**Kick-off: low-profile pallet transport robot**

A logistics operator wants a driverless robot that takes pallets off the floor and carries them through its halls. Today people do this with hand trucks. The operator runs the fleet itself and pays for every repair, so its own fitters must be able to change batteries, tyres and worn drive parts with hand tools.

What it must do:

- Carry 1000 kg on open-bottom pallets of 1000 x 1200 mm. Their openings are 95 to 130 mm high, the middle runner is up to 190 mm wide, and there is at least 700 mm between the outer blocks.
- Reach 1400 mm from its stowed position, to take a pallet standing in front of it.
- Raise or lower the load in 12 s or less.
- Travel at 1.3 m/s laden and 1.7 m/s empty, on dry indoor concrete with hollows up to 5 mm deep.
- Turn on the spot within a circle of 1800 mm.
- Weigh no more than 320 kg.
- Work 8 hours on a charge, from the sites' docks for 51.2 V batteries.
- Find its way from a laser map, without marks on the floor.
- Share its aisles with people. ISO 3691-4 applies.

We plan 300 machines a year. This is a mid-priced product. The buyer will compare purchase price and repair bills together, so spend money where it prevents a breakdown and save it elsewhere.

We are a sheet-metal and welding shop with milling and turning of our own. There is no budget for moulds, casting patterns or press tools. Anything we can't make that way must come from a catalogue or be formed to order by its supplier.

## Design

**What a 95 mm opening leaves**

Anything that enters the pallet must be under 95 mm high and lie between 95 and 350 mm from the centre line. A complete machine of that height has no room for useful wheels or a battery. So two forks go in, 90 mm high and 164 mm wide, with their slides beside them.

Cantilevered forks lose as well. At full reach the load's middle is 1472 mm ahead of the drive axle, and the front castors are at 460. The load tips the machine with 9.81 kN x 1.01 m = 10 kN m, and the robot's own weight returns at most 3.5 kN x 0.46 m = 1.6 kN m.

The forks therefore run on the floor on their own rollers. They reach out and lift, the body drives under the pallet, and the forks set it on the deck. In plan the body is an E: three prongs with a fork in each slot. The deck is 170 mm high. The forks rise from 90 to 329 mm, so the feet of a pallet with 130 mm openings pass 29 mm above it.

**A 239 mm lift inside the fork**

Two scissors in tandem, their pivots 420 mm apart, carry each fork's top. A single one, about 317 mm long when closed, would leave most of the 1015 mm top overhanging.

Flat scissors pull hard. Each fork carries 4.9 kN. Where the pallet is met at 105 mm, the 320 mm arms stand at 10.1 degrees, and the pull is 4.9 / tan 10.1° = 28 kN. A hydraulic cylinder could do that, but it needs a pump, hoses over the whole reach, and a way to keep two forks level. I choose a 32 x 10 ball screw, rated 47 kN, whose nut pulls one drawbar for both scissors.

The 600 W servo and 30:1 gearbox give 1.9 x 30 x 0.94 = 54 N m. At 90% screw efficiency that is 30 kN. A roller thrust bearing of 64 kN takes the pull. At 95 mm, 1000 kg would need 34 kN, so the load there is limited to 800 kg, which needs 27 kN. The drawbar moves 162 mm at 16.7 mm/s, a stroke of 10 s.

The arms are laser-cut S355, ground to 11.5 mm, with reamed bush seats. The pins are 42CrMo4, hardened and ground.

**Reaching farther than the body is long**

A single slide would need 1400 mm of stroke plus its guide length, in a body 1204 mm long without its head. So the guide has two stages. A ball screw moves an 18 x 28 mm bar of 42CrMo4 by 700 mm, and roller chains round sprockets in its ends double that at the fork.

The 400 W motor drives the 5 mm lead through a 1.5:1 belt: 1.27 x 1.5 x 2π x 0.85 / 0.005 = 2 kN at the bar, and 1 kN at the fork. The chains break at 8.9 kN, against a peak of 1.9 kN.

The bar must not carry the load. Bronze shoes on the carriage slide in upright slots in the fork's tail, so the fork can sink 22 mm to the floor and 8 mm more into a hollow.

At home, three ramps of about 29 degrees hold each fork off the floor. An empty fork of 50 kg needs about 0.49 kN x tan 29° = 0.27 kN to climb them. A laden one would need 3 kN, which the drive doesn't have. So the load is set down at a reach of 65 mm, before the ramps begin at 52. In a hollow of 8 mm the rollers would meet them at 59. The controller docks with the pallet's middle 15 mm behind that of the fork's top, which puts 55% of the load on the rear scissor as the lift begins. Both keep the laden turning circle small.

**Grip that grows with the load**

Fixed drive wheels could hang over a hollow, and sprung ones would press no harder under a load. So each 150 mm drive wheel shares a rocker with a front castor. From the lever lengths the tyre takes 190/460 = 41% of the rocker's load, about 2.1 kN laden.

A 1 kW servo on a 12:1 right-angle gearbox gives 3.2 x 12 x 0.92 = 35 N m continuously and 88 at peak. Stopping 1360 kg at 1.2 m/s² takes 1360 x 1.2 x 0.075 / 2 = 61 N m a wheel, and friction of about 0.38. At 3000 rpm the machine runs at 1.96 m/s. The drive axle lies midway between nose and back wall, which keeps the turning circle small.

**A frame from flat plate**

At 300 a year without tooling, the frame is laser-cut S355, mostly 8 mm, welded in a fixture. The middle prong hangs from a cross beam of 70 x 50 mm tube. Plates join that beam to the 12 mm back wall, so that both carry the prong as one closed box. Welding distorts plate, so the seats for guides and screw supports are milled afterwards in one plane.

The covers are 2 and 3 mm sheet, cut, bent or rolled, then powder coated. Motors, screws, rails, bearings, castors, tyres and safety edges are bought.

**Eyes, power and moving cables**

Four safety lasers look out through slots at the corners, and contact edges back them up. From 1.5 m/s laden, with 0.15 s of response, the robot stops in 0.23 + 0.94 = 1.2 m. The mapping laser stands behind the load on a raised head, under an aluminium cap.

A 51.2 V, 30 Ah battery lies in the middle prong. An energy chain 16 mm wide feeds each fork, behind a fender that keeps pallet blocks off it. Other looms run on shelves and tie mounts along the prongs.

**Assembly and repair**

The welded frame gets its middle electrics first, then the rockers, castors and reach bars. Each fork is built on a bench and run in from the front. The stop on its rail, the front sprocket and the energy chain follow. Head, battery, side covers and decks close the machine.

For the battery, a fitter takes out six deck screws and four battery screws, and undoes four plugs and the main switch's cable. With covers, loom shelf and front castor off, the motor unplugged and the pin's cross screw out, the rocker's pin draws out by its M6 thread and the wheel unit lifts out. The reach chains are tensioned from below with a hex key.

**Check against the brief**

- **1000 kg:** by calculation the lift's screw and bearing hold it, if centred between the two forks, from 105 mm openings upward; forks, deck and frame are to be load-tested. The motor's 30 kN exceeds the 28 kN by less than a tenth, without friction in the arms, which has to be worked out. Missed from 95 to 105 mm, where the limit is 800 kg. There the drive must use its 70 N m peak (34 x 10 / (2π x 0.9) = 60 N m), once gearbox, arms and pins are proved at 34 kN.
- **Pallet fit:** 700 mm between blocks is met, with 14 mm a side. A 190 mm runner has only 1.8 mm a side between the bar caps, so docking accuracy must be tested. In a 95 mm opening the forks have 5 mm above them; how much of it a 5 mm hollow takes has to be worked out.
- **Reach 1400 mm:** met, 2 x 700 mm.
- **Lift time 12 s:** met by calculation, 10 s.
- **Speed:** met by calculation, 1.5 m/s laden and 1.96 empty.
- **5 mm hollows:** met. The forks follow 8 mm and the rockers swing 3 degrees each way, 460 x sin 3° = 24 mm between tyre and castor. One rear castor may hang for a moment, but laden the centre of gravity stays between the other three supports.
- **1800 mm circle:** met by calculation. Empty, the robot sweeps about 1620 over the head's bumper. Laden, a pallet carried lengthwise sweeps 2 x √(500² + 737²) = 1781, with its middle 137 mm ahead of the axle. Centred on the forks and set down at a reach of 90 mm, it would ride 177 mm ahead and sweep about 1850. The load may lie at most 11 mm farther forward, so its place must be tested.
- **320 kg:** missed. Body 189, forks 99, rockers 34, reach bars 18, battery 15 and castors 6 make about 361 kg. I kept the thick plate in forks and frame; 41 kg must come out of it and the decks, and how far stiffness allows that has to be calculated.
- **8 hours:** to be tested. 1.54 kWh, charged to 90%, allows 170 W on average.
- **51.2 V docks:** met for voltage. The contacts' height, 72 mm, is to be agreed with the sites.
- **Laser map:** to be tested. A load hides the view ahead, and the floor camera must get by without codes.
- **ISO 3691-4:** to be assessed. The head shades a wedge behind it from the corner lasers, which stand 276 mm outside its end corners and 220 ahead of them: 210 x 220 / 276 = 167 mm deep, left to its contact edge, the camera and the mapping laser. The last two aren't safety devices, so the controller drives the first 170 mm of every reverse, and the start of every turn, at a creep of 0.03 m/s. In a turn that limit holds at the head's corners, which run 813 / 475 = 1.7 times as fast as the wheels. With 0.15 s of response the robot then stops in 4.5 + 0.4 = 5 mm, and the edge is 13 mm thick. Its give must be tested, and the limit assessed as a safety function. The forks' tips have no contact edge and push with up to 1.9 kN each, so the way the lasers guard the reach is still to be worked out.
- **Repair with hand tools:** met for battery and tyres, which are changed with their hubs, and for tensioning the chains. Changing chains and other drive parts is to be tried.
- **Volume and tooling:** 300 a year needs no moulds, patterns or press tools. Met for tooling; hardening and grinding must be ordered outside, and the shop's hours for 300 machines calculated.
- **Cost:** not costed. Purchase price and repair bills must be, before release.

Two weak spots remain in the frame. The middle prong's tip should sag 4 to 6 mm under full load, an estimate still to be measured. Near the noses the outer wall stops short, so the deck's outer edge rests there on the 3 mm nose cover alone. It needs a bracket from the prong wall, which isn't in the model yet.

The model that follows still has its 41 kg of surplus plate. That, the full pull below 105 mm, the lift's friction, the deck's edge, the guarding of the reach, the costing and the tests of the load's place and the creep hold up release. The plate comes first, so that the lift at full pull, the load's place and the edge's stop from a creep are tested on the lightened machine.

design.py (build123d, millimetres) builds the pieces and their assembly, and ends with product, the parts list, where each made piece names the folder of its shop programs. Its other words: bodies: what moves as one, the first standing still; joins: how the copies of a body hold; joints: a tree, each at 0 in the pose drawn; stops: copies that meet at the end of a range; loops: pins that close a linkage; couples: gears, screws, belts and cables; rolls: how it runs on the floor; cables: drawn only; order: each copy with the way it comes from, and how far; show: about six seconds of the product at work; along: threaded on before the wire is fixed; carries: the load of its use; yearly: how many are made in a year; spec: the ratings, loads, sizes and flows of such a product; drives: what moves each axis; tools: tool points with their payload; harnesses: wires and cables with their ends, holds and runs, cut to length. Part 1 of 6:

FILE: design.py
"""Low-profile pallet robot for 1000 kg, with a laser-mapping head.

An E-shaped welded frame runs on two rockers, each with a drive wheel and a front castor, and on two rear castors.
In each slot a scissor fork reaches out 1400 on a two-stage slide, lifts the pallet above the deck and sets it on the prongs.
Origin: on the floor under the drive axle. The forks point to -y.
"""

import math
from collections import defaultdict
from functools import cache

from build123d import *


# ---------------------------------------------------------------- body
LENGTH, WIDTH, HEIGHT, LENGTH_WITH_HEAD = 1233, 1102, 170, 1399
END_Y, SIDE_X, WAIST_X, CORNER_R, NOSE_R, HAUNCH_R = 602, 538, 513, 70, 30, 6
NOSE_Y, HAUNCH_Y = -320, 400  # the recessed waist lies between these
PRONG_X, SLOT_X, SLOT_END_Y, NOSE_X = 131, 312, 435, 321
SKIN, PANEL, SEAM = 3, 2, 0.5  # decks and corners, side panels and lenses, gap between covers
UNDER_DECK, APRON_Z = HEIGHT - SKIN, 100
BUMPER_Z, BUMPER_H, BUMPER_R = 56, 42, 12  # its top is the scan slot's sill
BUMPER_END_X = 340  # it leaves the way out for the fork's energy chain
BACKING_H, BUMPER_WELL, EDGE_LEAD_X = 32, 9, 385  # its steel backing, the wells for its screws, and its socket
# The scan slot runs round each nose, and round each rear corner as far as SCAN_SLOT_X. The lasers' fields meet
# 38 outside the waist's bumper and 55 before the end plate, so that no leg fits in unseen.
SCAN_SLOT_X, SCAN_SLOT_Z = 382, (77, 100)
LAMP_X, LAMP_Z, LENS_W, LENS_H, LENS_LAP = 390, 130, 112, 28, 3
GUIDE_Z, GUIDE_H, GUIDE_X, GUIDE_Y = 150, 20, 385, 425  # light guide round each rear corner
STOP_Y, STOP_Z, STOP_X, STOP_WELL, STOP_HOLE = -445, 132, 512, (72, 50), 22.3  # IEC 60947-5-1 panel hole; the mushroom stands 13 proud
DISPLAY_AT, DISPLAY_W, DISPLAY_H = (-221, 550), 108, 65  # 5-inch panel
LOAD_EYE_Y, LOAD_EYE = 140, 26

# ---------------------------------------------------------------- head
HEAD_X, HEAD_END_Y, HEAD_TOP, HEAD_SLOPE, HEAD_PLATE = 210, 770, 207, 12, 5
HEAD_LIP_Y = END_Y - SKIN
HEAD_BUMPER_Z, HEAD_BUMPER_H = 36, 24  # under the charge contacts
POST_Y, POST_W, POST_TOP, POST_FLARE, POST_FLARE_H = 622, 36, 260, 26, 20
CAP_W, CAP_H, CAP_R, CAP_BEVEL = 104, 16, 6, 3
CAP_SCREW_X, HOOD_SCREW_X, HOOD_SCREW_Z, LIP_SCREW_X, LIP_SCREW_Z = 14, 170, 152, 185, 188
SCANNER_Y, SCANNER_Z, SCANNER_D, SCANNER_BASE_H, SCANNER_SCREW_X = 670, 128, 66, 57, 41

# ---------------------------------------------------------------- frame
PLATE, THICK_PLATE = 8, 12
BELLY_Z = 30
FLOOR_Z = BELLY_Z + PLATE
CORE_X, WALL_X = 80, 352  # middles of the lengthwise walls
CORE_IN, CORE_OUT = CORE_X - PLATE / 2, CORE_X + PLATE / 2
WALL_IN, WALL_OUT = WALL_X - PLATE / 2, WALL_X + PLATE / 2
MIDDLE_FLOOR_X, OUTER_FLOOR_X, HEAD_FLOOR_Z = 128, 318, BELLY_Z + HEAD_PLATE
BACK_Y, OUTER_T, OUTER_OUT = END_Y - THICK_PLATE, 5, WAIST_X - PANEL
OUTER_IN = OUTER_OUT - OUTER_T
BEAM_W, BEAM_H, BEAM_WALL, BEAM_R = 70, 50, 5, 8
BEAM_Y, BEAM_Z = SLOT_END_Y + SKIN + BEAM_W / 2, UNDER_DECK - BEAM_H / 2
BEAM_FRONT, BEAM_BACK = BEAM_Y - BEAM_W / 2, BEAM_Y + BEAM_W / 2
BOX_T, BOX_ZS = 6, (119, 149)
LID_Y, LID_SCREW_Y, HATCH = 140, 412, (480, 162, 388)  # the hatch's outer x, and its two y
RIB_YS, REAR_RIB_Y, SHELF_Z, SHELF_X, SHELF_END_Y, SHELF_SCREW_X = (-345, 86), 392, 148, 434, -500, 366
CROSS_WAY, FORK_WAY_Z, LAMP_WAY = (520, 578, 127, 147), 138, (426, 122)  # cable ways through the lengthwise walls
HEAD_WAY, TRUNK_WAY, DISPLAY_WAY = (-62, 62, 66, 119), (22, 66, 131, 151), (-140, -116, 155, 180)  # windows: x, x, z, z
RIB_WAY, RIB_WAY_XS = (-20, 20, 74, 126), (381, 481)
LANE_X = {"fork": 386, "nose": 404, "wheel": 421}  # the looms lie side by side on the shelf
LANE_TIE_YS = (-482, -385, -285, -180, -75, 55)
LANE_FIRST_TIE = {"fork": 2, "nose": 0, "wheel": 4}
SENSOR_BAR_Z, SENSOR_BAR_W = 137, 32
RIB_SCREW_X, PANEL_SCREWS = 478, [(y, z) for y in (-296, 376) for z in (BUMPER_Z, 152)] + [(40, BUMPER_Z)]
OUTER_DECK_SCREW_Y, MIDDLE_DECK_SCREW_Y = (-540, -345, 20, 365, 524), (-540, -125, 290)
APRON_SCREW_Z, END_SCREW_Z, NOSE_SCREW_Z = 148, (52, 150), (BUMPER_Z, 158)
SIDE_LUG_YS, SIDE_LUG_H, END_LUG_X, COVER_SCREW_Z = (-376, 411), 36, 370, (BUMPER_Z, 120)
GLOW_X, GLOW_Y, GLOW_HOLE, GROMMET_D = 507, (-290, 170), (492, 205), 14

# ---------------------------------------------------------------- wheels
WHEEL_D, WHEEL_W, TRACK, RIM_D = 150, 44, 950, 128
AXLE_Z = WHEEL_D / 2
WHEEL_RATIO, CARRIER_X, CARRIER_T = 12, 440, 15
WHEEL_RECESS, WHEEL_RECESS_R, CARRIER_WEB = WHEEL_D + 8, 4, 10  # the tyre runs in a recess of the carrier
CARRIER_TOOLING = ((-88, 100), (88, 100))  # holes that hold the carrier down while its recess is milled
GEAR_HEAD, GEAR_PILOT, GEAR_BOLTS, GEAR_NECK_Y, GEAR_AXIS = 90, 70, 72, -120, 41
HUB_FACE, HUB_WEB, HUB_PILOT, HUB_PCD, HUB_DISH, HUB_HOLE = 22, 10, 20, 42, 118, 18
HUB_SEAT = CARRIER_X + HUB_FACE - TRACK / 2
# The rocker pins stand 133 ahead of a pallet's middle: with 1000 kg centred 914 high the rear castors stay down to 3 m/s2, 2.5 times the stop's 1.2.
ROCKER_Y, ROCKER_Z, ROCKER_SWING, ROCKER_STOP_Z = -270, 132, 3, 70  # a tyre takes 41% of its rocker's load, 2140 N when laden
ROCKER_PIN_D, ROCKER_SPIGOT, ROCKER_HUB_D, ROCKER_HUB_L, ROCKER_SLEEVE_D, ROCKER_SLEEVE_L = 25, 20, 45, 64, 30, 82
WELL_Y, WELL_END_Y = 78, -300
CASTOR_X, CASTOR_YS, CASTOR_H, CASTOR_D, CASTOR_TRAIL, CASTOR_BOLTS = 421, (-460, 460), 105, 70, 18, 64
CASTOR_PLATE, CASTOR_PLATE_T, CASTOR_WELL, SEAT_SLOT_YS = 84, 6, 129, (-415, -363)

# ---------------------------------------------------------------- forks (heights as they stand on the floor)
FORK_X, FORK_W, FORK_H, FORK_T, FORK_BEND_R, TIP_Y, TIP_R = 223, 164, 90, 5, 7.5, -595, 27
REACH, LIFT, STOW, HOLLOW = 1400, 239, 22, 8  # at home the ramps hold the forks STOW above the floor; run out, they follow a HOLLOW in it
FORK_HALF = FORK_W / 2
FORK_IN = FORK_HALF - FORK_T
FORK_FLAT = FORK_IN - FORK_BEND_R
TRAY_Z, TRAY_RIM, TOP_RIM, TOP_END_Y, TAIL_Y = 7, 54, 57, 420, 582
TRAY_FLOOR, TOP_UNDER, TAIL_RIM = TRAY_Z + FORK_T, FORK_H - FORK_T, FORK_H - SKIN
CHANNEL_Y = TIP_Y + TIP_R + 6  # where the bent walls meet the nose skirts
MOUTH_ROLLER_D, MOUTH_ROLLER_W, MOUTH_ROLLER_GAP, MOUTH_ROLLER_AT = 40, 11, 1.5, (-554, 45)  # one on each side of the tip carries the stowed fork
MOUTH_STUD, MOUTH_STUD_L, MOUTH_RACE = 8, 10.5, 22
TAIL_SCREW_X, TAIL_SCREW_Z, TIP_EYE_Z, LOOM_NOTCH = 24, 75.5, 30, (335, 77)
TAIL_HALF, TAIL_LIP = 59, 23  # the tail is narrow, to take the carriage beside it
ARM_L, ARM_T, ARM_END_R, ARM_MID_R, ARM_GAP = 320, 11.5, 15, 26, 1.5  # ground from 12 plate; the bushes' flanges fill the gap
INNER_ARM_X = 41
OUTER_ARM_X = INNER_ARM_X + ARM_T + ARM_GAP
PIN_D, CENTRE_PIN_D, PIN_PLAY, PIN_HEAD, ROLLER_D = 16, 30, 0.03, 3, 32
CENTRE_HEAD, CENTRE_SPIGOT, CENTRE_SPIGOT_L, CENTRE_CAP, CENTRE_BOSS_L, CENTRE_SCREW = 38, 22, 7, 32, 4, 10
CENTRE_GRIP = ARM_GAP + ARM_T + 0.3
BUSH_OD = {PIN_D: 18, CENTRE_PIN_D: 34, ROCKER_PIN_D: 28}  # ISO 3547 wrapped bushes, on f7 pins
BUSH_FLANGE = {PIN_D: (24, 1), ROCKER_PIN_D: (35, 1.5)}
CIRCLIP = (15.2, 1)  # DIN 471: groove diameter, thickness
PIN_GRIP = 2 * ARM_T + ARM_GAP + 0.1
PIN_L, END_PIN_L, PIN_COLLAR, LEAD_IN = 28, 27.5, 5, 0.5
ROLLER_PIN_SEAT = ARM_T + ARM_GAP - 0.3
PRESS = 0.03  # a pin's s6 seat in its H7 hole
PIN_SPIGOT, PULL_THREAD, E_CLIP, E_CLIP_AT = 14, (6, 10), (12, 23, 1.3), 5.4  # DIN 6799: groove, outside, thickness
LOW_PIN_Z, HIGH_PIN_Z = TRAY_FLOOR + ROLLER_D / 2, TOP_UNDER - ROLLER_D / 2
ARM_ANGLE = math.degrees(math.asin((HIGH_PIN_Z - LOW_PIN_Z) / ARM_L))
ARM_SWING = math.degrees(math.asin((HIGH_PIN_Z - LOW_PIN_Z + LIFT) / ARM_L)) - ARM_ANGLE
ARM_SPAN = ARM_L * math.cos(math.radians(ARM_ANGLE))
DRAW = ARM_SPAN - ARM_L * math.cos(math.radians(ARM_ANGLE + ARM_SWING))
PIVOT_YS = (-145, 275)
FOOT_YS = tuple(y - ARM_SPAN for y in PIVOT_YS)
LUG_W, LUG_SCREW_Y, TRAY_LUG_X = 44, 15, INNER_ARM_X + ARM_T - THICK_PLATE / 2
# Lugs, ribs and bulkhead have tabs in the tray's floor. They are welded from below, in the slots, so that no bead lies beside the lift
TAB_L, TAB_H, TAB_PLAY, RIB_TAB_YS = 34, 2, 0.25, (208, 325, 450)
LOAD_ROLLER_D, LOAD_ROLLER_W, LOAD_ROLLER_X, LOAD_ROLLER_YS = 60, 28, 56, (-535, 385)
CHEEK_X, CHEEK_T = 34, 6
PIVOT_PIN, ROLLER_AXLE = (FORK_HALF - INNER_ARM_X - ARM_T, THICK_PLATE), (FORK_HALF - CHEEK_X - CHEEK_T / 2, CHEEK_T - 0.5)  # lengths of shank and spigot
# A rated pallet, met at 105, pulls the screw with 28 kN; the stroke's cubic mean of 10 kN gives the 47 kN nut 3 million laden strokes.
LIFT_Z, LIFT_SCREW_D, LIFT_LEAD, LIFT_RATIO = 44, 32, 10, 30
LIFT_NUT = dict(d=LIFT_SCREW_D, body=50, length=90, flange=80, thick=12, flats=62, pcd=65, hole=9)  # DIN 69051
DRAW_HALF, DRAW_H, DRAW_FOOT_L, NUT_FACE, NUT_BLOCK_L, TUBE, TUBE_WALL, TUBE_R = 37, 60, 30, 25, 88, 50, 4, 8
TUBE_YS = (FOOT_YS[0] + DRAW_FOOT_L / 2, FOOT_YS[1] + NUT_FACE - NUT_BLOCK_L)
NUT_POCKET, SCREW_WAY = (50.5, 79), 35
STUB_L, TRUNNION_COLLAR, TRUNNION_FILLET, BUSH_PLAY = 34, 24, 0.8, 0.03
BULKHEAD_Y, HOUSING_L, HOUSING_W, SERVO_PCD, SERVO_PILOT = 186, 122, 60, 70, 50  # 60 mm servo flange
HOUSING_SEAT, HOUSING_NOSE = (58, 1), (57.6, 4)  # diameter and depth of the bulkhead's seat, whose floor is BULKHEAD_Y; diameter and length of the nose in it
BULKHEAD_FRONT = BULKHEAD_Y + HOUSING_SEAT[1] - THICK_PLATE
WING_Z, WING_NECK_Z, WING_GAP = 30, 16.5, 2  # the bulkhead's wings reach the tray's walls under the closed arms
TAPER_D, TAPER_OD, TAPER_T, HOUSING_WEB = 25, 47, 15, (16, 24)  # bearing 32005
THRUST_D, THRUST_OD, THRUST_T, THRUST_WASHER = 30, 52, 16, 4.25  # bearing 81206
COLLAR_D, COLLAR_T, COLLAR_SLEEVE = 50, 7, 11
HOUSING_RELIEF, HOUSING_BORE, HOUSING_SEAT_END, HOUSING_ROOM, PILOT_RING = (41, 18), 33, 28, 53, (55, 4)
LIFT_SHOULDER_Y = BULKHEAD_Y + HOUSING_WEB[0] - TAPER_T
LIFT_THREAD, LIFT_JOURNAL, LIFT_SHAFT, LIFT_GEAR_L, LIFT_MOTOR_L = 286, 59, 16, 95, 165
COUPLING_D, COUPLING_HUB, COUPLING_DISC, COUPLING_TONGUE = 45, 22, 13, (12, 5)
KEEPER_Y, KEEPER_L, KEEPER_Z, KEEPER_H, KEEPER_T, KEEPER_SCREW_Y = FOOT_YS[0] + DRAW / 2, 186, 42.3, 12, 6, 65
SENSOR_L, SENSOR_SCREW_X = 20, 12
TIP_SENSOR_Y, LIFT_SWITCH_Y = TIP_Y + SKIN + 4 + SENSOR_L / 2, FOOT_YS[0] - DRAW_FOOT_L / 2 - 2 - SENSOR_L / 2
CLIP_BORE, CLIP_T, CLIP_W, CLIP_Z, CLIP_FIRST_Y, CLIP_PITCH, CLIPS = 6, 0.4, 10, 52, 290, 128, 7  # they hold the sensors' cables under the tray's rim
CLIP_X, CLIP_YS = FORK_IN - CLIP_T - CLIP_BORE / 2, [CLIP_FIRST_Y - k * CLIP_PITCH for k in range(CLIPS)]
FORK_SENSOR_SCREWS = [(s * SENSOR_SCREW_X, y) for y in (TIP_SENSOR_Y, LIFT_SWITCH_Y) for s in (-1, 1)]

# ---------------------------------------------------------------- reach
BAR_X, BAR_T, BAR_H, RAIL_Z, BODY_RAIL_Z = 117, 18, 28, 65, 58.5  # the fork's rail lies at the bar's middle
BAR_IN, BAR_OUT, BAR_TOP = BAR_X - BAR_T / 2, BAR_X + BAR_T / 2, RAIL_Z + BAR_H / 2
RAIL_H, RAIL_SINK, GUIDE_STACK, RAIL_PITCH, BLOCK_L, BLOCK_BOLTS = 10, 4.5, 16, 40, 58.8, (25, 25)  # miniature rail 15 with long blocks
BODY_RAIL, FORK_RAIL = (-2, 1080), (145, 880)  # middle y, length
BAR_WAY_X, CAP_GAP, CAP_STAY_ZS, CAP_SCREW_YS, CAP_SCREW_Z = BAR_IN - RAIL_H - 2, 0.8, (68, 86), (-444, -428), 74
RAIL_STOP_YS, RAIL_STOP_Z = (-324, -306), 72.5
BODY_BLOCK_YS, SEAT_DEPTH, PAD_W, PAD_L, PAD_SCREW_Y, PAD_SINK = (-510, -195), 2, 36, 92, 38, (6, 3)
SEAT_X = CORE_OUT - SEAT_DEPTH
PAD_T = BAR_IN - GUIDE_STACK - SEAT_X
CARRIAGE_X, CARRIAGE_Y, CARRIAGE_PITCH, CARRIAGE_W, CARRIAGE_L, CARRIAGE_ZS = BAR_OUT + GUIDE_STACK, 503, 104, 17, 142, (-18, 22)
CARRIAGE_SINK = (6, 4.5)
CARRIAGE_SCREWS = [((s * CARRIAGE_PITCH + u * BLOCK_BOLTS[1]) / 2, v * BLOCK_BOLTS[0] / 2) for s in (-1, 1) for u in (-1, 1) for v in (-1, 1)]
SHOE, SHOE_L, SHOE_T, SHOE_PIN, SHOE_SINK, SHOE_PLAY = 24, 38, 25, (12, 20), 19, 0.1
FLOAT_T, FLOAT_SLOT_Z, FLOAT_SLOTS = 15, 24, (SHOE + SHOE_PLAY, SHOE + 2)  # the wider rear slot lets the fork pitch
FLOAT_X = FORK_X - TAIL_HALF + FLOAT_T / 2
LINK_PITCH, LINK_W, LINK_H, LINK_PIN, LINK_ROLLER = 9.525, 8.5, 8, 3.3, 6.35  # ISO 606 roller chain 06B-1
SPROCKET_YS, SPROCKET_TEETH, SPROCKET_W, SPROCKET_PIN, SPROCKET_SLOT = (-566, 562), 13, 10, (12, 10), (10.5, 50)
SPROCKET_R = LINK_PITCH / 2 / math.sin(math.pi / SPROCKET_TEETH)
CHAIN_LUG_W, CHAIN_LUG_Z, CHAIN_LUG_PIN_Y, CHAIN_LUG_SCREW_Y = 44, 16, 30, 12
# An anchor slides on the floor to each side of ANCHOR_Y; its sizes run from there. It can be let out by 3 and drawn in by 10.
ANCHOR_Y, ANCHOR_IN, ANCHOR_TAIL, ANCHOR_OUT, ANCHOR_SCREW_YS, ANCHOR_SLIDE = -350, 30, 42, 118, (68, 96), (3, 10)
TENSION_SCREW, TENSION_Z, TENSION_FOOT_Z, TENSION_HALF = 4, 26, 22, ANCHOR_IN - ANCHOR_SLIDE[1]  # laden, it clears a sill of 15
ANCHOR_THREAD, ANCHOR_EYE = 10, 8  # the anchor bolt's thread, and the place of its eye
REACH_X, REACH_Z, REACH_SHOULDER_Y, REACH_THREAD, REACH_LEAD, REACH_NUT_Y = 106, 125, 345, 800, 5, 325
REACH_NUT = dict(d=16, body=28, length=50, flange=48, thick=10, flats=36, pcd=38, hole=5.5)  # DIN 69051; narrow flats leave 4 to wall and apron
NUT_BRACKET_L, NUT_FOOT_L, NUT_FOOT_T, NUT_FOOT_SCREW_X, NUT_FOOT_SCREWS = 24, 146, 6, BAR_X, (56, 96, 136)
NUT_WEB, CHAIN_WAY, BLOCK_WAY = (70, 108), (109, 92), (105, 77.5)  # the web's length and top; x and z of the corners that clear the chain and the blocks
FIXED_SUPPORT_L, FREE_SUPPORT_L, SUPPORT_BOLTS, SUPPORT_WING = 25, 20, 46, 32.5  # BK10 and BF10
SUPPORT_ROWS = {FIXED_SUPPORT_L: (6, 19), FREE_SUPPORT_L: (10,)}
SUPPORT_SCREW_YS = [*(REACH_SHOULDER_Y + y for y in SUPPORT_ROWS[FIXED_SUPPORT_L]), REACH_SHOULDER_Y - REACH_THREAD - SUPPORT_ROWS[FREE_SUPPORT_L][0]]
SUPPORT_YS = (REACH_SHOULDER_Y + FIXED_SUPPORT_L / 2, REACH_SHOULDER_Y - REACH_THREAD - FREE_SUPPORT_L / 2)
# Seats on the core wall, milled in one plane after welding: y, y, z, z. The pads stand on their lower edges.
SEATS = [*((y - PAD_L / 2 - 10, y + PAD_L / 2 + 10, BODY_RAIL_Z - PAD_W / 2, BODY_RAIL_Z + PAD_W / 2 + 2) for y in BODY_BLOCK_YS),
         *((y - 14, y + 14, REACH_Z - 40, HEIGHT + 20) for y in SUPPORT_YS)]
MOTOR_PLATE_Y, PULLEY_Y, REACH_MOTOR_X, REACH_MOTOR_L, MOTOR_SLIDE = 372, 383, 38.7, 148, (7, 1)  # the motor slides in and out
BELT_PITCH, MOTOR_TEETH, SCREW_TEETH, PULLEY_HUB, GUARD_W = 3, 24, 36, 8, 42
FOLLOWER_D, FOLLOWER_MID, FOLLOWER_STUD, STUD_L, STUD_SPACER, THIN_NUT = 22, 6.5, 10, 23, 4, 5  # KR22
FOLLOWER_AT = (570, 59)  # y and z on the fork
REAR_FOLLOWER_X = TAIL_HALF - FORK_T - STUD_SPACER  # on a spacer, so that its ramp has 4.5 or more to each side
RAMP_T, RAMP_RUN, RAMP_LAND, RAMP_SEAT, RAMP_TOE, FRONT_RAMP_END = 10, 42, 4, 2, 1, MOUTH_ROLLER_AT[0] + 30
FRONT_RAMP_Z, RAMP_NOSE = 24, 2  # laden, the front ramps clear a sill of 15; a toe is blunt by RAMP_NOSE at least
RAMP_BROW = 10  # the reach at which the rollers have left the ramps' lands
RAMP_FOOT = RAMP_BROW + RAMP_RUN  # the reach at which the fork stands on the floor
SET_DOWN = 65  # the reach at which a load is set on the deck, its middle 137 ahead of the axle: only an empty fork climbs the ramps
CHAIN_X, CHAIN_W, CHAIN_H, CHAIN_PITCH = 325, 16, 15, 20
FENDER_X, FENDER_H, FENDER_YS = 336, 12, (215, 325)  # 672 over both fenders, in the 710 between a pallet's outer blocks; the wedge's two ends
CHAIN_FIXED_Y, CHAIN_MOVING_Y, CHAIN_BEND_Y, LEDGE_END_Y = -335, 392, 393, TAIL_Y
CHAIN_SHELF_Z, CHAIN_ARM_Z, CHAIN_SEAT_L, CHAIN_TIE, CHAIN_SCREW = 151, 63, 24, 8, 15
GLIDE_X, GLIDE_YS, GLIDE_W, GLIDE_H, GLIDE_SCREW_YS = 329, (-590, 330), 24, 10, (-560, -130, 300)
HOME_SWITCH_AT, HOME_SWITCH_NOSE = (542, STOW + CHAIN_ARM_Z), WALL_OUT - FENDER_X - 3  # set by its thread, it reads the stowed fork's fender

# ---------------------------------------------------------------- electrics
# A unit on feet: width, length, height, and its screws across and along.
BATTERY, BATTERY_Y = (148, 490, 122, 110, 510), -320
PRONG_DRIVE, PRONG_DRIVE_AT = (100, 126, 34, 80, 138), (426, 311)
REACH_DRIVE, REACH_DRIVE_AT = (80, 84, 30, 60, 96), (0, 165)
CONVERTER, CONVERTER_AT = (60, 74, 30, 40, 86), (0, 305)
CONTACTOR, CONTACTOR_AT = (50, 40, 48, 30, 52), (-30, 70)
RELAY, CHARGE_RELAY_AT, PRECHARGE_AT = (36, 30, 34, 20, 42), (28, 409), (-28, 409)
FUSE_BLOCK, FUSE_BLOCK_AT = (90, 50, 22, 70, 62), (0, 552)
SAFETY, SAFETY_AT = (130, 96, 26, 116, 108), (0, 682)
COMPUTER, COMPUTER_AT = (120, 100, 40, 100, 112), (-138, 674)
MIDDLE_UNITS = {"Contactor": (CONTACTOR, CONTACTOR_AT), "Reach drive": (REACH_DRIVE, REACH_DRIVE_AT), "Converter": (CONVERTER, CONVERTER_AT),
                "Charge relay": (RELAY, CHARGE_RELAY_AT), "Pre-charge relay": (RELAY, PRECHARGE_AT), "Fuse block": (FUSE_BLOCK, FUSE_BLOCK_AT)}
FOOT_T, STANDOFF_H, BOARD_T = 3, 8, 1.6
PRONG_BOARD, PRONG_BOARD_AT = (70, 140), (397, 164)
CONTROL_BOARD, CONTROL_BOARD_AT = (130, 110), (132, 668)
BOARD_HOLE_INSET = 5
LAMP_BOARD, LAMP_SCREW, LAMP_BOSS, REAR_LAMP_Y = (104, 44), (30, -22), 8, 470
LAMP_BOARD_DROP = 7  # the board's middle lies this far below its row of LEDs
LAMP_BOARD_SCREWS = [(s * LAMP_SCREW[0], LAMP_SCREW[1] + LAMP_BOARD_DROP) for s in (-1, 1)]
LIDAR_X, LIDAR_Y, LIDAR_D, LIDAR_H, LIDAR_SCREW, LIDAR_LEAD_Z = 486, 550, 80, 80, 24, 68
CAMERA_W, CAMERA_H, CAMERA_SCREW = 50, 55, 31
CHARGE_Z, CHARGE_SCREW_X, STEREO_Z, STEREO_SCREW_X = 72, 52, 122, 52
RESET_AT, POWER_AT, SPEAKER_AT, ANTENNA_ATS = (180, 122), (148, 122), (100, 112), ((-180, 118), (-100, 118))
KEY_AT, RESCUE_AT, ISOLATOR_AT, HAND_SOCKET_AT = (180, 86), (148, 86), (-78, 82), (-140, 72)
KEY_DEPTH, RESCUE_DEPTH, ISOLATOR_DEPTH, HAND_SOCKET_D, HAND_SOCKET_DEPTH, HAND_SOCKET_SCREW = 36, 14, 30, 28, 30, 22
MAIN_SWITCH_Z, MAIN_SWITCH_L, CABLE_EYE_Z, CABLE_EYE_R = 112, 10, 81, 15  # the main switch's cable leaves the battery's rear face, and passes an eye under the motor plate
BUTTON_D, ANTENNA_STUD, DOCK_SWITCH_X, HEAD_EDGE_X, HEAD_EDGE_Z = 16, 12, 80, 120, 43
CHARGE_PAD_X, CHARGE_PAD, CHARGE_BLOCK_T, CHARGE_SEAT = 23, (34, 30, 2), 10, 5  # the pads lie 3 below the block's face
LEAD_BOX, WHEEL_LEADS, LIFT_LEADS, REACH_LEADS = 8, 120, 21, 80  # height of a servo's lead box, and its place behind the face
MOUNT, MOUNT_H = 16, 4  # cable tie mount

# Sockets of the bought units, to the plug makers' sizes: width, thickness, depth.
PLUGS = {"SB50": (35.5, 16, 15), "XT90": (21, 10, 10), "XT60": (15.5, 8.2, 8), "XT30": (10.2, 5.2, 6), "Powerpole 3": (23.7, 7.9, 8),
         "MR60": (19, 8, 8), "MR30": (11.7, 5.5, 6), "SMA": (8, 8, 4), "USB-A": (16, 8, 12), "RJ45": (13.5, 13, 13),
         **{f"Micro-Fit 2x{pairs}": (3 * pairs + 0.9, 6.9, 6) for pairs in (2, 3, 4, 7)}}
# Each socket's plug and its place on the unit's top; the battery's are on its rear face, as x and height.
SOCKETS = {
    BATTERY: {"main": ("SB50", -42, 78), "charge": ("XT90", 55, 90), "aux": ("XT30", 55, 55), "bms": ("Micro-Fit 2x2", 55, 30)},
    PRONG_DRIVE: {"bus": ("Micro-Fit 2x4", 0, -52), "wheel power": ("Powerpole 3", 0, -32), "wheel feedback": ("Micro-Fit 2x3", 0, -12),
                  "lift power": ("MR60", 0, 8), "lift feedback": ("Micro-Fit 2x3", 0, 28), "supply": ("XT90", 0, 48),
                  "release": ("Micro-Fit 2x2", -28, -52)},
    REACH_DRIVE: {"supply": ("XT60", -22, -30), "bus": ("Micro-Fit 2x3", 22, -30), "right power": ("MR30", 24, 28), "left power": ("MR30", -24, 28),
                  "right feedback": ("Micro-Fit 2x3", 24, 4), "left feedback": ("Micro-Fit 2x3", -24, 4)},
    COMPUTER: {"supply": ("Micro-Fit 2x2", 45, 22), "scanner": ("RJ45", 30, -8), "floor": ("USB-A", 40, -34), "display": ("USB-A", 0, -15),
               "stereo": ("USB-A", 15, 18), "outer aerial": ("SMA", -45, 20), "inner aerial": ("SMA", -18, 34)},
    SAFETY: {"right": ("Micro-Fit 2x7", 49, 22), "left": ("Micro-Fit 2x7", -49, 22), "panel": ("Micro-Fit 2x3", 55, 39),
             "feed": ("Micro-Fit 2x2", 56, -2), "core": ("Micro-Fit 2x4", 54, -24)},
}
# Micro-Fit headers of the made boards: place, and the net on each pin.
CAN, FEED = ("CANH", "CANL"), ("+24V", "GND")
# Every safety signal has two channels. SLOW sets the drives' safe speed limit and the lasers' short fields together.
STO, SS1 = ("STO1", "STO2"), ("SS1A", "SS1B")  # torque off at once; or a braking ramp first, and then torque off
SLOW, STOP, EDGE = ("SLOW1", "SLOW2"), ("TEST1", "STOP1", "TEST2", "STOP2"), ("EDGE_A", "EDGE_B")
FRONT_FIELD, REAR_FIELD = ("FRONT_OSSD1", "FRONT_OSSD2"), ("REAR_OSSD1", "REAR_OSSD2")
CONTROL_HEADERS = {
    "J1": ((-52, -30), ("+24V", "+24V", "GND", "GND")),
    "J2": ((-42, -10), (*CAN, "WAKE", "GND", "+24V_CORE", "GND", *CAN, "+24V_CORE", "GND", "LOAD", "DOCKED", "CHARGE", None)),
    "J3": ((-8, -26), ("+24V_RIGHT", "GND", *CAN, "RELEASE", "GND")),
    "J4": ((-30, -42), ("+24V_LEFT", "GND", *CAN, "RELEASE", "GND")),
    "J5": ((18, 42), ("WAKE", "GND", "SPK_P", "SPK_N", "+24V_CORE", "DOCKED")),
    "J6": ((-48, 22), ("+24V_PC", "GND", *CAN, "+24V_SAFETY", "GND", *CAN, "+24V_SCANNER", "GND")),
    "J7": ((50, 5), ("RESCUE", "GND", "KEY", "RELEASE")),
}
PRONG_HEADERS = {
    "J1": ((0, 58), ("VIN", "GND", *CAN, *FEED, "HOME", *[None] * 5)),  # twelve ways, so that it cannot be swapped with J5
    "J2": ((0, -50), ("+24V", "LAMP_F", *FEED, *CAN, *FRONT_FIELD, *SLOW, *STOP, *EDGE)),
    "J3": ((0, 30), ("+24V", "LAMP_R", *FEED, *CAN, *REAR_FIELD, *SLOW)),
    "J4": ((0, -36), (*FEED, "TIP", *FEED, "LOWERED")),
    "J5": ((0, 16), ("VIN", "GND", *CAN, *SS1, *SLOW)),
    "J6": ((25, 22), ("+24V", "GLOW")),
    "J7": ((0, 44), (*STOP, *FRONT_FIELD, *REAR_FIELD, *EDGE, *SS1, *SLOW)),
}
LAMP_PLUG_AT = (0, 15)  # high on the board, so that its wires stay above the scan slot

X, Y, Z = Vector(1, 0, 0), Vector(0, 1, 0), Vector(0, 0, 1)
SIDES = {1: "right", -1: "left"}
PITCH = {3: 0.5, 4: 0.7, 5: 0.8, 6: 1, 8: 1.25, 10: 1.5}
CLEAR = {3: 3.4, 4: 4.5, 5: 5.5, 6: 6.6, 8: 9, 10: 11}
SINK = 2.24  # ISO 10642 head over thread diameter
CUT = Mode.SUBTRACT
ON_BASE = (Align.CENTER, Align.CENTER, Align.MIN)


# ================================================================ features
def outline(*corners):
    """A polygon; a third number rounds that corner."""
    points = [c[:2] for c in corners]
    turn = sum(a[0] * b[1] - b[0] * a[1] for a, b in zip(points, points[1:] + points[:1]))
    with BuildSketch() as sketch:
        Polygon(*(points if turn > 0 else points[::-1]), align=None)
        for u, v, radius in (c for c in corners if len(c) == 3):
            fillet(sketch.vertices().sort_by_distance((u, v, 0))[0], radius)
    return sketch.sketch


def bent(corners, t, radius):
    """The section of a bent sheet from its outer corners, counter-clockwise. A third number is that bend's own inner radius."""
    points, radii = [c[:2] for c in corners], [c[2] if len(c) == 3 else radius for c in corners[1:-1]]
    ways = [(Vector(b) - Vector(a)).normalized() for a, b in zip(points, points[1:])]
    left = [Z.cross(w) for w in ways]
    shifts = [left[0], *((a + b) / (1 + a.dot(b)) for a, b in zip(left, left[1:])), left[-1]]
    inner = [tuple(Vector(p) + s * t)[:2] for p, s in zip(points, shifts)][::-1]
    return outline(points[0], *((*p, r + t) for p, r in zip(points[1:], radii)), points[-1],
                   inner[0], *((*p, r) for p, r in zip(inner[1:], radii[::-1])), inner[-1])


def window(u0, u1, v0, v1, radius=0, mode=CUT):
    """A rectangle between two pairs of edges, cut from the sketch."""
    with Locations(((u0 + u1) / 2, (v0 + v1) / 2)):
        if radius:
            RectangleRounded(abs(u1 - u0), abs(v1 - v0), radius, mode=mode)
        else:
            Rectangle(abs(u1 - u0), abs(v1 - v0), mode=mode)


def pierce(points, d):
    """Round holes in the sketch."""
    with Locations(*points):
        Circle(d / 2, mode=CUT)


def block(x0, x1, y0, y1, z0, z1, mode=Mode.ADD):
    with Locations(((x0 + x1) / 2, (y0 + y1) / 2, (z0 + z1) / 2)):
        Box(abs(x1 - x0), abs(y1 - y0), abs(z1 - z0), mode=mode)


def boss(points, way, d, length, mode=Mode.ADD):
    with Locations(*(Plane(p, z_dir=way) for p in points)):
        Cylinder(d / 2, length, align=ON_BASE, mode=mode)


def drill(points, way, d, depth):
    boss(points, way, d, depth, CUT)


def tap(points, way, d, depth):
    """Blind threads, drilled three pitches deeper."""
    drill(points, way, d, depth)
    drill(points, way, d - PITCH[d], depth + 3 * PITCH[d])


def countersink(points, way, d, depth):
    """Clearance holes for ISO 10642 screws."""
    with Locations(*(Plane(p, z_dir=-way) for p in points)):
        CounterSinkHole(CLEAR[d] / 2, SINK * d / 2, depth, 90)


def turned(*profile, mode=Mode.ADD):
    """Revolves a profile of (diameter, z) about z."""
    revolve(Plane.XZ * outline(*((d / 2, z) for d, z in profile)), Axis.Z, mode=mode)


def stepped(z, *steps, mode=Mode.ADD):
    """A shaft or bore along z from z upward, in steps of (diameter, to z)."""
    for d, end in steps:
        boss([(0, 0, z)], Z, d, end - z, mode)
        z = end


def grid(across, along):
    return [(u * across / 2, v * along / 2) for u in (-1, 1) for v in (-1, 1)]


def circle(pcd, count=4, start=45):
    turns = [math.radians(start + k * 360 / count) for k in range(count)]
    return [(pcd / 2 * math.cos(t), pcd / 2 * math.sin(t)) for t in turns]


def level(points, z, at=(0, 0)):
    """Plan points about a centre, at one height."""
    return [(at[0] + u, at[1] + v, z) for u, v in points]


def unit_screws(unit):
    """Light units are held at two opposite corners, the battery at all four."""
    return grid(*unit[3:]) if unit is BATTERY else grid(*unit[3:])[::3]


def board_screws(board):
    return grid(board[0] - 2 * BOARD_HOLE_INSET, board[1] - 2 * BOARD_HOLE_INSET)


def rail_holes(length):
    count = length // RAIL_PITCH
    return [(k - (count - 1) / 2) * RAIL_PITCH for k in range(count)]


def rail_screws(rail):
    """Every hole of a rail takes a screw, but for one that lies beside a sprocket."""
    return [rail[0] + y for y in rail_holes(rail[1]) if rail[0] + y < SPROCKET_YS[1] - SPROCKET_SLOT[1] / 2]


def hood_z(y):
    """Height of the head's sloping top."""
    return HEAD_TOP - (y - HEAD_LIP_Y) * math.tan(math.radians(HEAD_SLOPE))


def prong_plan(inner_x, out=0, end_y=None):
    """Plan of the right outer prong, grown by out: round nose, waist, rear corner."""
    end, side, waist = end_y or END_Y + out, SIDE_X + out, WAIST_X + out
    nose = NOSE_Y + out * math.tan(math.radians(22.5))
    return outline((inner_x, -end), (side, -end, CORNER_R + out), (side, nose - (SIDE_X - WAIST_X), NOSE_R + out), (waist, nose),
                   (waist, HAUNCH_Y - out), (side, HAUNCH_Y - out, HAUNCH_R + out), (side, end, CORNER_R + out), (inner_x, end))


def left_hand(part):
    with BuildPart() as p:
        add(mirror(part, Plane.YZ, mode=Mode.PRIVATE))
    return p.part


# ================================================================ frame: S355 plate, MIG welded
@cache
def make_middle_floor():
    front, seat, (let_out, drawn_in) = -END_Y + SKIN, MIDDLE_FLOOR_X - RAMP_SEAT, ANCHOR_SLIDE
    with BuildPart() as p:
        with BuildSketch():
            half = [(seat, front), (seat, FRONT_RAMP_END), (MIDDLE_FLOOR_X, FRONT_RAMP_END + 8), (MIDDLE_FLOOR_X, BACK_Y)]
            add(outline(*half, *((-x, y) for x, y in half[::-1])))
            pierce([(0, 0)], 40)  # the floor camera looks through here
            for s in SIDES:
                for end in SIDES:  # a chain anchor's tail hangs through the notch, and its screws stand in the slots
                    window(s * (BAR_X - THICK_PLATE / 2 - 3), s * SLOT_X, ANCHOR_Y + end * TENSION_HALF, ANCHOR_Y + end * (ANCHOR_TAIL + let_out), 3)
                    with Locations(*((s * BAR_X, ANCHOR_Y + end * (y + (let_out - drawn_in) / 2)) for y in ANCHOR_SCREW_YS)):
                        SlotCenterToCenter(let_out + drawn_in, CLEAR[6], rotation=90, mode=CUT)
        extrude(amount=PLATE)
        drill(level(unit_screws(BATTERY), 0, (0, BATTERY_Y)), Z, 6, PLATE)
        drill([(s * CAMERA_SCREW, 0, 0) for s in SIDES], Z, 4, PLATE)
        for unit, at in MIDDLE_UNITS.values():
            drill(level(unit_screws(unit), 0, at), Z, 4, PLATE)
    return p.part


@cache
def make_outer_floor():
    under, wheel_x, motor_x = -PLATE / 2, (TRACK + WHEEL_W) / 2 + 4, CARRIER_X + 2
    with BuildPart() as p:
        with BuildSketch():
            add(prong_plan(OUTER_FLOOR_X))
            seat = OUTER_FLOOR_X + RAMP_SEAT  # the edge stands back where the mouth roller passes
            add(outline((OUTER_FLOOR_X, -END_Y), (seat, -END_Y), (seat, FRONT_RAMP_END), (OUTER_FLOOR_X, FRONT_RAMP_END + 8)), mode=CUT)
            add(outline((WALL_OUT, WELL_END_Y), (motor_x, WELL_END_Y, 3), (motor_x, -WELL_Y), (wheel_x, -WELL_Y, 4), (wheel_x, WELL_Y, 4), (WALL_OUT, WELL_Y)), mode=CUT)
            with Locations((CASTOR_X, CASTOR_YS[0])):
                SlotCenterToCenter(10, CASTOR_WELL, rotation=90, mode=CUT)
            pierce([(CASTOR_X, CASTOR_YS[1])], CASTOR_WELL)
            pierce([(LIDAR_X + u * LIDAR_SCREW, v * LIDAR_Y) for u in SIDES for v in SIDES], CLEAR[4])
            pierce([GLOW_HOLE], GROMMET_D)
        extrude(amount=PLATE / 2, both=True)
        drill(level(unit_screws(PRONG_DRIVE), under, PRONG_DRIVE_AT), Z, 4, PLATE)
        drill([(GLIDE_X, y, under) for y in GLIDE_SCREW_YS], Z, 4, PLATE)
        drill(level(board_screws(PRONG_BOARD), under, PRONG_BOARD_AT), Z, 3, PLATE)
    return p.part


def wall_notches():
    """The cross beam's seat and the cable way behind it."""
    window(BEAM_FRONT - 0.2, BEAM_BACK + 0.2, UNDER_DECK - BEAM_H, HEIGHT + 20, BEAM_R)
    window(*CROSS_WAY, 8)


@cache
def make_right_core_wall():
    face, front = -PLATE / 2, -END_Y + SKIN
    with BuildPart() as p:
        with BuildSketch(Plane.YZ):
            window(front, BACK_Y, FLOOR_Z, UNDER_DECK, mode=Mode.ADD)
            wall_notches()
            window(PULLEY_Y + 4, PULLEY_Y + 26, REACH_Z - 22, REACH_Z + 22, 5)  # the belt passes here
            window(LOAD_EYE_Y - SENSOR_BAR_W / 2 - 1, LOAD_EYE_Y + SENSOR_BAR_W / 2 + 1, SENSOR_BAR_Z, HEIGHT)
            # a driver reaches the screws of the guide blocks, the bar's cap and the rail stop through these
            pierce([(y + v, BODY_RAIL_Z + u) for y in BODY_BLOCK_YS for u, v in grid(*BLOCK_BOLTS)], 8)
            pierce([(y, CAP_SCREW_Z) for y in CAP_SCREW_YS], 10)
            pierce([(y, RAIL_STOP_Z) for y in RAIL_STOP_YS], 12)
        extrude(amount=PLATE / 2, both=True)
        with BuildSketch(Plane.YZ.offset(-face)):
            for seat in SEATS:
                window(*seat, 10, Mode.ADD)
        extrude(amount=-SEAT_DEPTH, mode=CUT)
        drill([(face, y, REACH_Z + s * SUPPORT_BOLTS / 2) for y in SUPPORT_SCREW_YS for s in SIDES], X, 6, PLATE)
        drill([(face, y + s * PAD_SCREW_Y, BODY_RAIL_Z) for y in BODY_BLOCK_YS for s in SIDES], X, 5, PLATE)
        tap([(0, y, UNDER_DECK) for y in MIDDLE_DECK_SCREW_Y] + [(0, LOAD_EYE_Y, SENSOR_BAR_Z)], -Z, 4, 10)
        tap([(0, front, z) for z in END_SCREW_Z], Y, 4, 10)
    return p.part


@cache
def make_left_core_wall():
    return left_hand(make_right_core_wall())


@cache
def make_prong_wall():
    front = -END_Y + SKIN
    with BuildPart() as p:
        with BuildSketch(Plane.YZ):
            window(front, BACK_Y, FLOOR_Z, UNDER_DECK, mode=Mode.ADD)
            wall_notches()
            window(front - 10, front + 25, SCAN_SLOT_Z[0], LAMP_Z + LENS_H / 2 + 5, 4)  # for the laser's field and the lamp board
            window(CHAIN_FIXED_Y - 90, CHAIN_FIXED_Y - CHAIN_SEAT_L - 2, FORK_WAY_Z, HEIGHT + 20, 8)  # the fork's cables come in here
            pierce([(ROCKER_Y, ROCKER_Z)], ROCKER_SPIGOT)
            pierce([HOME_SWITCH_AT], 8)
        extrude(amount=PLATE / 2, both=True)
        tap([(0, y, UNDER_DECK) for y in OUTER_DECK_SCREW_Y], -Z, 4, 10)
        tap([(0, front, z) for z in NOSE_SCREW_Z], Y, 4, 10)
    return p.part


@cache
def make_outer_wall():
    """With the prong wall, floor and lid it makes a box, which takes the rocker's twist to the cross beam."""
    with BuildPart() as p:
        with BuildSketch(Plane.YZ):
            window(SIDE_LUG_YS[0] - PLATE, BEAM_BACK, FLOOR_Z, UNDER_DECK, mode=Mode.ADD)
            window(-END_Y, NOSE_Y - 5, *SCAN_SLOT_Z, 4)  # the lasers look along the flank through these
            window(HAUNCH_Y + 3, END_Y, *SCAN_SLOT_Z, 4)
            pierce([(ROCKER_Y, ROCKER_Z)], ROCKER_PIN_D)
            pierce([LAMP_WAY], GROMMET_D)
            pierce(PANEL_SCREWS, 4)
        extrude(amount=OUTER_T / 2, both=True)
    return p.part


@cache
def make_prong_lid():
    with BuildPart() as p:
        with BuildSketch():
            window(WALL_OUT, OUTER_IN, LID_Y, BEAM_FRONT + 0.5, mode=Mode.ADD)  # up to the beam's round corner
            window(SLOT_X, *HATCH, 10)
            pierce([(RIB_SCREW_X, LID_SCREW_Y)], 4)
        extrude(amount=OUTER_T / 2, both=True)
    return p.part


@cache
def make_box_plate():
    """Two on each side close the cross beam and the back wall to a box, which carries the middle prong."""
    with BuildPart() as p:
        Box(WALL_IN - CORE_OUT, BACK_Y - BEAM_BACK, BOX_T, align=ON_BASE)
    return p.part


@cache
def make_back_wall():
    with BuildPart() as p:
        with BuildSketch(Plane.XZ):
            window(-WALL_OUT, WALL_OUT, FLOOR_Z, UNDER_DECK, mode=Mode.ADD)
            window(-OUTER_FLOOR_X, OUTER_FLOOR_X, BELLY_Z, FLOOR_Z, mode=Mode.ADD)
            window(*HEAD_WAY, 8)
            window(*DISPLAY_WAY, 5)
            for s in SIDES:
                window(s * TRUNK_WAY[0], s * TRUNK_WAY[1], *TRUNK_WAY[2:], 8)
        extrude(amount=THICK_PLATE / 2, both=True)
        tap([(s * FORK_X, 0, UNDER_DECK) for s in SIDES], -Z, 4, 10)
    return p.part


@cache
def make_cross_beam():
    with BuildPart() as p:
        with BuildSketch(Plane.YZ):
            RectangleRounded(BEAM_W, BEAM_H, BEAM_R)
            RectangleRounded(BEAM_W - 2 * BEAM_WALL, BEAM_H - 2 * BEAM_WALL, BEAM_R - BEAM_WALL, mode=CUT)
        extrude(amount=OUTER_IN, both=True)
        drill([(s * FORK_X, -BEAM_W / 2, APRON_SCREW_Z - BEAM_Z) for s in SIDES], Y, 5, BEAM_WALL)
    return p.part


@cache
def make_prong_rib():
    """The floor of its slot is a stop for the rocker."""
    with BuildPart() as p:
        with BuildSketch(Plane.XZ):
            add(outline((WALL_OUT, FLOOR_Z), (OUTER_IN, FLOOR_Z), (OUTER_IN, UNDER_DECK), (CARRIER_X, UNDER_DECK), (CARRIER_X, SHELF_Z), (WALL_OUT, SHELF_Z)))
            window(CARRIER_X - 4, CARRIER_X + CARRIER_T + 4, ROCKER_STOP_Z, HEIGHT + 20, 3)
        extrude(amount=PLATE / 2, both=True)
        tap([(RIB_SCREW_X, 0, UNDER_DECK), (SHELF_SCREW_X, 0, SHELF_Z)], -Z, 4, 10)
    return p.part

@cache
def make_rear_rib():
    with BuildPart() as p:
        with BuildSketch(Plane.XZ):
            window(WALL_OUT, OUTER_IN, FLOOR_Z, UNDER_DECK - OUTER_T, mode=Mode.ADD)
            for x in RIB_WAY_XS:
                window(x + RIB_WAY[0], x + RIB_WAY[1], *RIB_WAY[2:], 6)
        extrude(amount=PLATE / 2, both=True)
    return p.part


def seat_plate(tail):
    """A plate for a castor at the origin."""
    half = CASTOR_PLATE / 2
    with BuildPart() as p:
        with BuildSketch():
            add(outline((-half, -half, 8), (half, -half, 8), (half, tail, 8), (-half, tail, 8)))
            pierce(grid(CASTOR_BOLTS, CASTOR_BOLTS), 8)
        extrude(amount=THICK_PLATE)
    return p.part


@cache
def make_castor_seat():
    """Welded under the cross beam."""
    return seat_plate(BEAM_BACK - CASTOR_YS[1])


@cache
def make_motor_plate():
    with BuildPart() as p:
        with BuildSketch(Plane.XZ):
            Rectangle(2 * CORE_IN, 72)
            window(-CABLE_EYE_R, CABLE_EYE_R, CABLE_EYE_Z - REACH_Z - CABLE_EYE_R, 0, 12, Mode.ADD)
            pierce([(0, CABLE_EYE_Z - REACH_Z)], GROMMET_D)
            with Locations(*((s * (REACH_MOTOR_X - (MOTOR_SLIDE[0] - MOTOR_SLIDE[1]) / 2), 0) for s in SIDES)):
                SlotCenterToCenter(sum(MOTOR_SLIDE), SERVO_PILOT + 0.4, mode=CUT)  # slid in, a motor tightens its belt
                with Locations(*circle(SERVO_PCD)):
                    SlotCenterToCenter(sum(MOTOR_SLIDE), 6, mode=CUT)
        extrude(amount=PLATE / 2, both=True)
    return p.part


@cache
def make_motor_clamp():
    """The reach motor's screws draw it against the motor plate."""
    with BuildPart() as p:
        with BuildSketch():
            RectangleRounded(HOUSING_W, HOUSING_W, 3)
            pierce([(0, 0)], 44)
            pierce(circle(SERVO_PCD), 5)
        extrude(amount=PLATE)
    return p.part


def ramp(roller_at, roller_d, end_y, foot_z, thick):
    """A cam plate that lifts the fork by STOW as it comes home. y = 0 lies under its roller."""
    y, z = roller_at
    top = z + STOW - roller_d / 2
    rise = min(STOW + RAMP_TOE, top - foot_z - RAMP_NOSE)
    toe = -RAMP_LAND - RAMP_RUN * rise / (STOW + RAMP_TOE)
    with BuildPart() as p:
        with BuildSketch(Plane.YZ):
            add(outline((toe, foot_z), (end_y - y, foot_z), (end_y - y, top), (-RAMP_LAND, top, 15), (toe, top - rise)))
        extrude(amount=thick / 2, both=True)
    return p.part


@cache
def make_front_ramp():
    return ramp(MOUTH_ROLLER_AT, MOUTH_ROLLER_D, FRONT_RAMP_END, FRONT_RAMP_Z, RAMP_T + RAMP_SEAT)


@cache
def make_rear_ramp():
    """Stands out from the back wall into the fork's tail."""
    return ramp(FOLLOWER_AT, FOLLOWER_D, BACK_Y, FLOOR_Z, RAMP_T)


@cache
def make_belt_guard():
    """Keeps fingers in the fork's slot away from the screw's pulley."""
    with BuildPart() as p:
        with BuildSketch(Plane.YZ):
            add(bent([(MOTOR_PLATE_Y, APRON_Z), (PULLEY_Y + 42, APRON_Z), (PULLEY_Y + 42, UNDER_DECK - 8)], SKIN, SKIN))
        extrude(amount=GUARD_W / 2, both=True)
    return p.part


@cache
def make_chain_shelf():
    with BuildPart() as p:
        with BuildSketch():
            window(-CHAIN_W / 2, WALL_IN - CHAIN_X, -CHAIN_SEAT_L, 0, mode=Mode.ADD)
        extrude(amount=FORK_T / 2, both=True)
        drill([(0, -CHAIN_SCREW, -FORK_T / 2)], Z, 4, FORK_T)
    return p.part


@cache
def make_chain_glide():
    """The energy chain's lower run slides on it. It narrows beside the front ramp."""
    half = [(CHAIN_W / 2, GLIDE_YS[0]), (CHAIN_W / 2, FRONT_RAMP_END + 8), (GLIDE_W / 2, FRONT_RAMP_END + 20), (GLIDE_W / 2, GLIDE_YS[1])]
    with BuildPart() as p:
        with BuildSketch():
            add(outline(*half, *((-x, y) for x, y in half[::-1])))
        extrude(amount=GLIDE_H)
        countersink([(0, y, GLIDE_H) for y in GLIDE_SCREW_YS], -Z, 4, GLIDE_H)
    return p.part


@cache
def make_loom_shelf():
    with BuildPart() as p:
        with BuildSketch():
            window(WALL_OUT + 3, SHELF_X, SHELF_END_Y, RIB_YS[1] + 8, 4, Mode.ADD)
            pierce([(SHELF_SCREW_X, y) for y in RIB_YS], CLEAR[4])
            window(WALL_IN, SHELF_SCREW_X + 6, ROCKER_Y - 6, ROCKER_Y + 6, 4)  # round the rocker pin's screw
            with Locations(*((x + s * 5, y) for lane, x in LANE_X.items() for y in LANE_TIE_YS[LANE_FIRST_TIE[lane]:] for s in SIDES)):
                SlotOverall(8, 3, rotation=90, mode=CUT)
        extrude(amount=PANEL / 2, both=True)
    return p.part


@cache
def make_sensor_bar():
    with BuildPart() as p:
        with BuildSketch():
            RectangleRounded(2 * CORE_OUT + 2, SENSOR_BAR_W, 2)
            pierce([(s * CORE_X, 0) for s in SIDES], CLEAR[4])
            pierce([(s * LOAD_EYE, 0) for s in SIDES], 4)
        extrude(amount=FORK_T)
    return p.part


# ================================================================ covers
@cache
def make_right_deck():
    apron = (-END_Y + 14, SLOT_END_Y - 3)
    with BuildPart() as p:
        with BuildSketch(Plane.XY.offset(UNDER_DECK)):
            add(prong_plan(SLOT_X))
            window(SLOT_X, SLOT_X + 8, apron[0] - 3, apron[1] + 3)  # bend reliefs
        extrude(amount=SKIN)
        with BuildSketch(Plane.XZ.offset(-apron[1])):
            add(bent([(SLOT_X + 8, HEIGHT), (SLOT_X, HEIGHT), (SLOT_X, APRON_Z)], SKIN, SKIN))
        extrude(amount=apron[1] - apron[0])
        countersink([(WALL_X, y, HEIGHT) for y in OUTER_DECK_SCREW_Y] + [(RIB_SCREW_X, y, HEIGHT) for y in (*RIB_YS, LID_SCREW_Y)], -Z, 4, SKIN)
    return p.part


@cache
def make_left_deck():
    return left_hand(make_right_deck())


@cache
def make_middle_deck():
    with BuildPart() as p:
        with BuildSketch(Plane.XZ.offset(SEAM - SLOT_END_Y)):
            add(bent([(PRONG_X, APRON_Z), (PRONG_X, HEIGHT), (-PRONG_X, HEIGHT), (-PRONG_X, APRON_Z)], SKIN, SKIN))
        extrude(amount=SLOT_END_Y - SEAM + END_Y)
        with BuildSketch(Plane.XY.offset(UNDER_DECK)):
            with Locations((0, LOAD_EYE_Y)):
                RectangleRounded(LOAD_EYE, LOAD_EYE, 3)
        extrude(amount=SKIN, mode=CUT)
        countersink([(s * CORE_X, y, HEIGHT) for s in SIDES for y in MIDDLE_DECK_SCREW_Y], -Z, 4, SKIN)
    return p.part


@cache
def make_cross_deck():
    half, apron_x = SLOT_X - SEAM, PRONG_X + 1
    with BuildPart() as p:
        with BuildSketch(Plane.XY.offset(UNDER_DECK)):
            window(-half, half, SLOT_END_Y + 8, END_Y, mode=Mode.ADD)
            window(3 - apron_x, apron_x - 3, SLOT_END_Y, END_Y, mode=Mode.ADD)
            with Locations(DISPLAY_AT):
                RectangleRounded(DISPLAY_W + 1, DISPLAY_H + 1, 2, mode=CUT)
        extrude(amount=SKIN)
        with BuildSketch(Plane.YZ.offset(apron_x), Plane.YZ.offset(-half)):
            add(bent([(SLOT_END_Y + 8, HEIGHT), (SLOT_END_Y, HEIGHT), (SLOT_END_Y, 126)], SKIN, SKIN))
        extrude(amount=half - apron_x)
        drill([(s * FORK_X, SLOT_END_Y, APRON_SCREW_Z) for s in SIDES], Y, CLEAR[5], SKIN)
        countersink([(s * FORK_X, END_Y - THICK_PLATE / 2, HEIGHT) for s in SIDES], -Z, 4, SKIN)
    return p.part


@cache
def make_side_panel():
    with BuildPart() as p:
        with BuildSketch(Plane.YZ):
            window(NOSE_Y + SEAM, HAUNCH_Y - SEAM, FLOOR_Z, UNDER_DECK, 1, Mode.ADD)
            pierce(PANEL_SCREWS, CLEAR[4])
        extrude(amount=PANEL / 2, both=True)
    return p.part


@cache
def make_end_plate():
    """Closes the middle prong and carries its deck's front edge. With the two bar caps, which lie flush in it, its face is one rectangle."""
    way = [(BAR_OUT, FLOOR_Z), (BAR_WAY_X, FLOOR_Z), (BAR_WAY_X, FORK_H + CAP_GAP), (BAR_OUT, FORK_H + CAP_GAP)]
    half = [(BAR_OUT, BELLY_Z, 2), *way, (BAR_OUT, UNDER_DECK, 2)]
    with BuildPart() as p:
        with BuildSketch(Plane.XZ):
            add(outline(*half, *((-c[0], *c[1:]) for c in half[::-1])))
        extrude(amount=-SKIN)
        countersink([(s * CORE_X, 0, z) for s in SIDES for z in END_SCREW_Z], Y, 4, SKIN)
    return p.part


@cache
def make_bar_cap():
    """Guards the front sprocket, and closes the bar's way in the end plate while the reach bar is home."""
    with BuildPart() as p:
        with BuildSketch(Plane.XZ):
            window(BAR_WAY_X + CAP_GAP, BAR_OUT, FLOOR_Z + CAP_GAP, FORK_H, 0.5, Mode.ADD)
        extrude(amount=SKIN / 2, both=True)
    return p.part


@cache
def make_right_cap_stay():
    """Welded behind the bar cap. It lies along the reach bar and keeps the front sprocket's pin"""
    with BuildPart() as p:
        with BuildSketch(Plane.YZ.offset(BAR_IN)):
            window(SKIN - END_Y, CAP_SCREW_YS[1] + 8, *CAP_STAY_ZS, mode=Mode.ADD)
        extrude(amount=-SKIN)
        countersink([(BAR_IN - SKIN, y, CAP_SCREW_Z) for y in CAP_SCREW_YS], X, 4, SKIN)
    return p.part


@cache
def make_left_cap_stay():
    return left_hand(make_right_cap_stay())


def lamp_screws(plane):
    """Where the lamp board's two screws stand; the plane's origin is behind the middle of the lens."""
    return [plane.from_local_coords((s * LAMP_SCREW[0], LAMP_SCREW[1], 0)) for s in SIDES]


def front_lamp(s):
    return Plane((s * LAMP_X, -END_Y + SKIN + LAMP_BOSS, LAMP_Z), X, -Y)


def rear_lamp(s):
    return Plane((s * (SIDE_X - SKIN - LAMP_BOSS), REAR_LAMP_Y, GUIDE_Z), s * Y, s * X)


def nose_plan():
    corners = [(NOSE_X, -END_Y), (SIDE_X, -END_Y, CORNER_R - SKIN), (SIDE_X, NOSE_Y - SIDE_X + WAIST_X), (WAIST_X + SEAM, NOSE_Y - SEAM)]
    return bent(corners, SKIN, NOSE_R - SKIN)
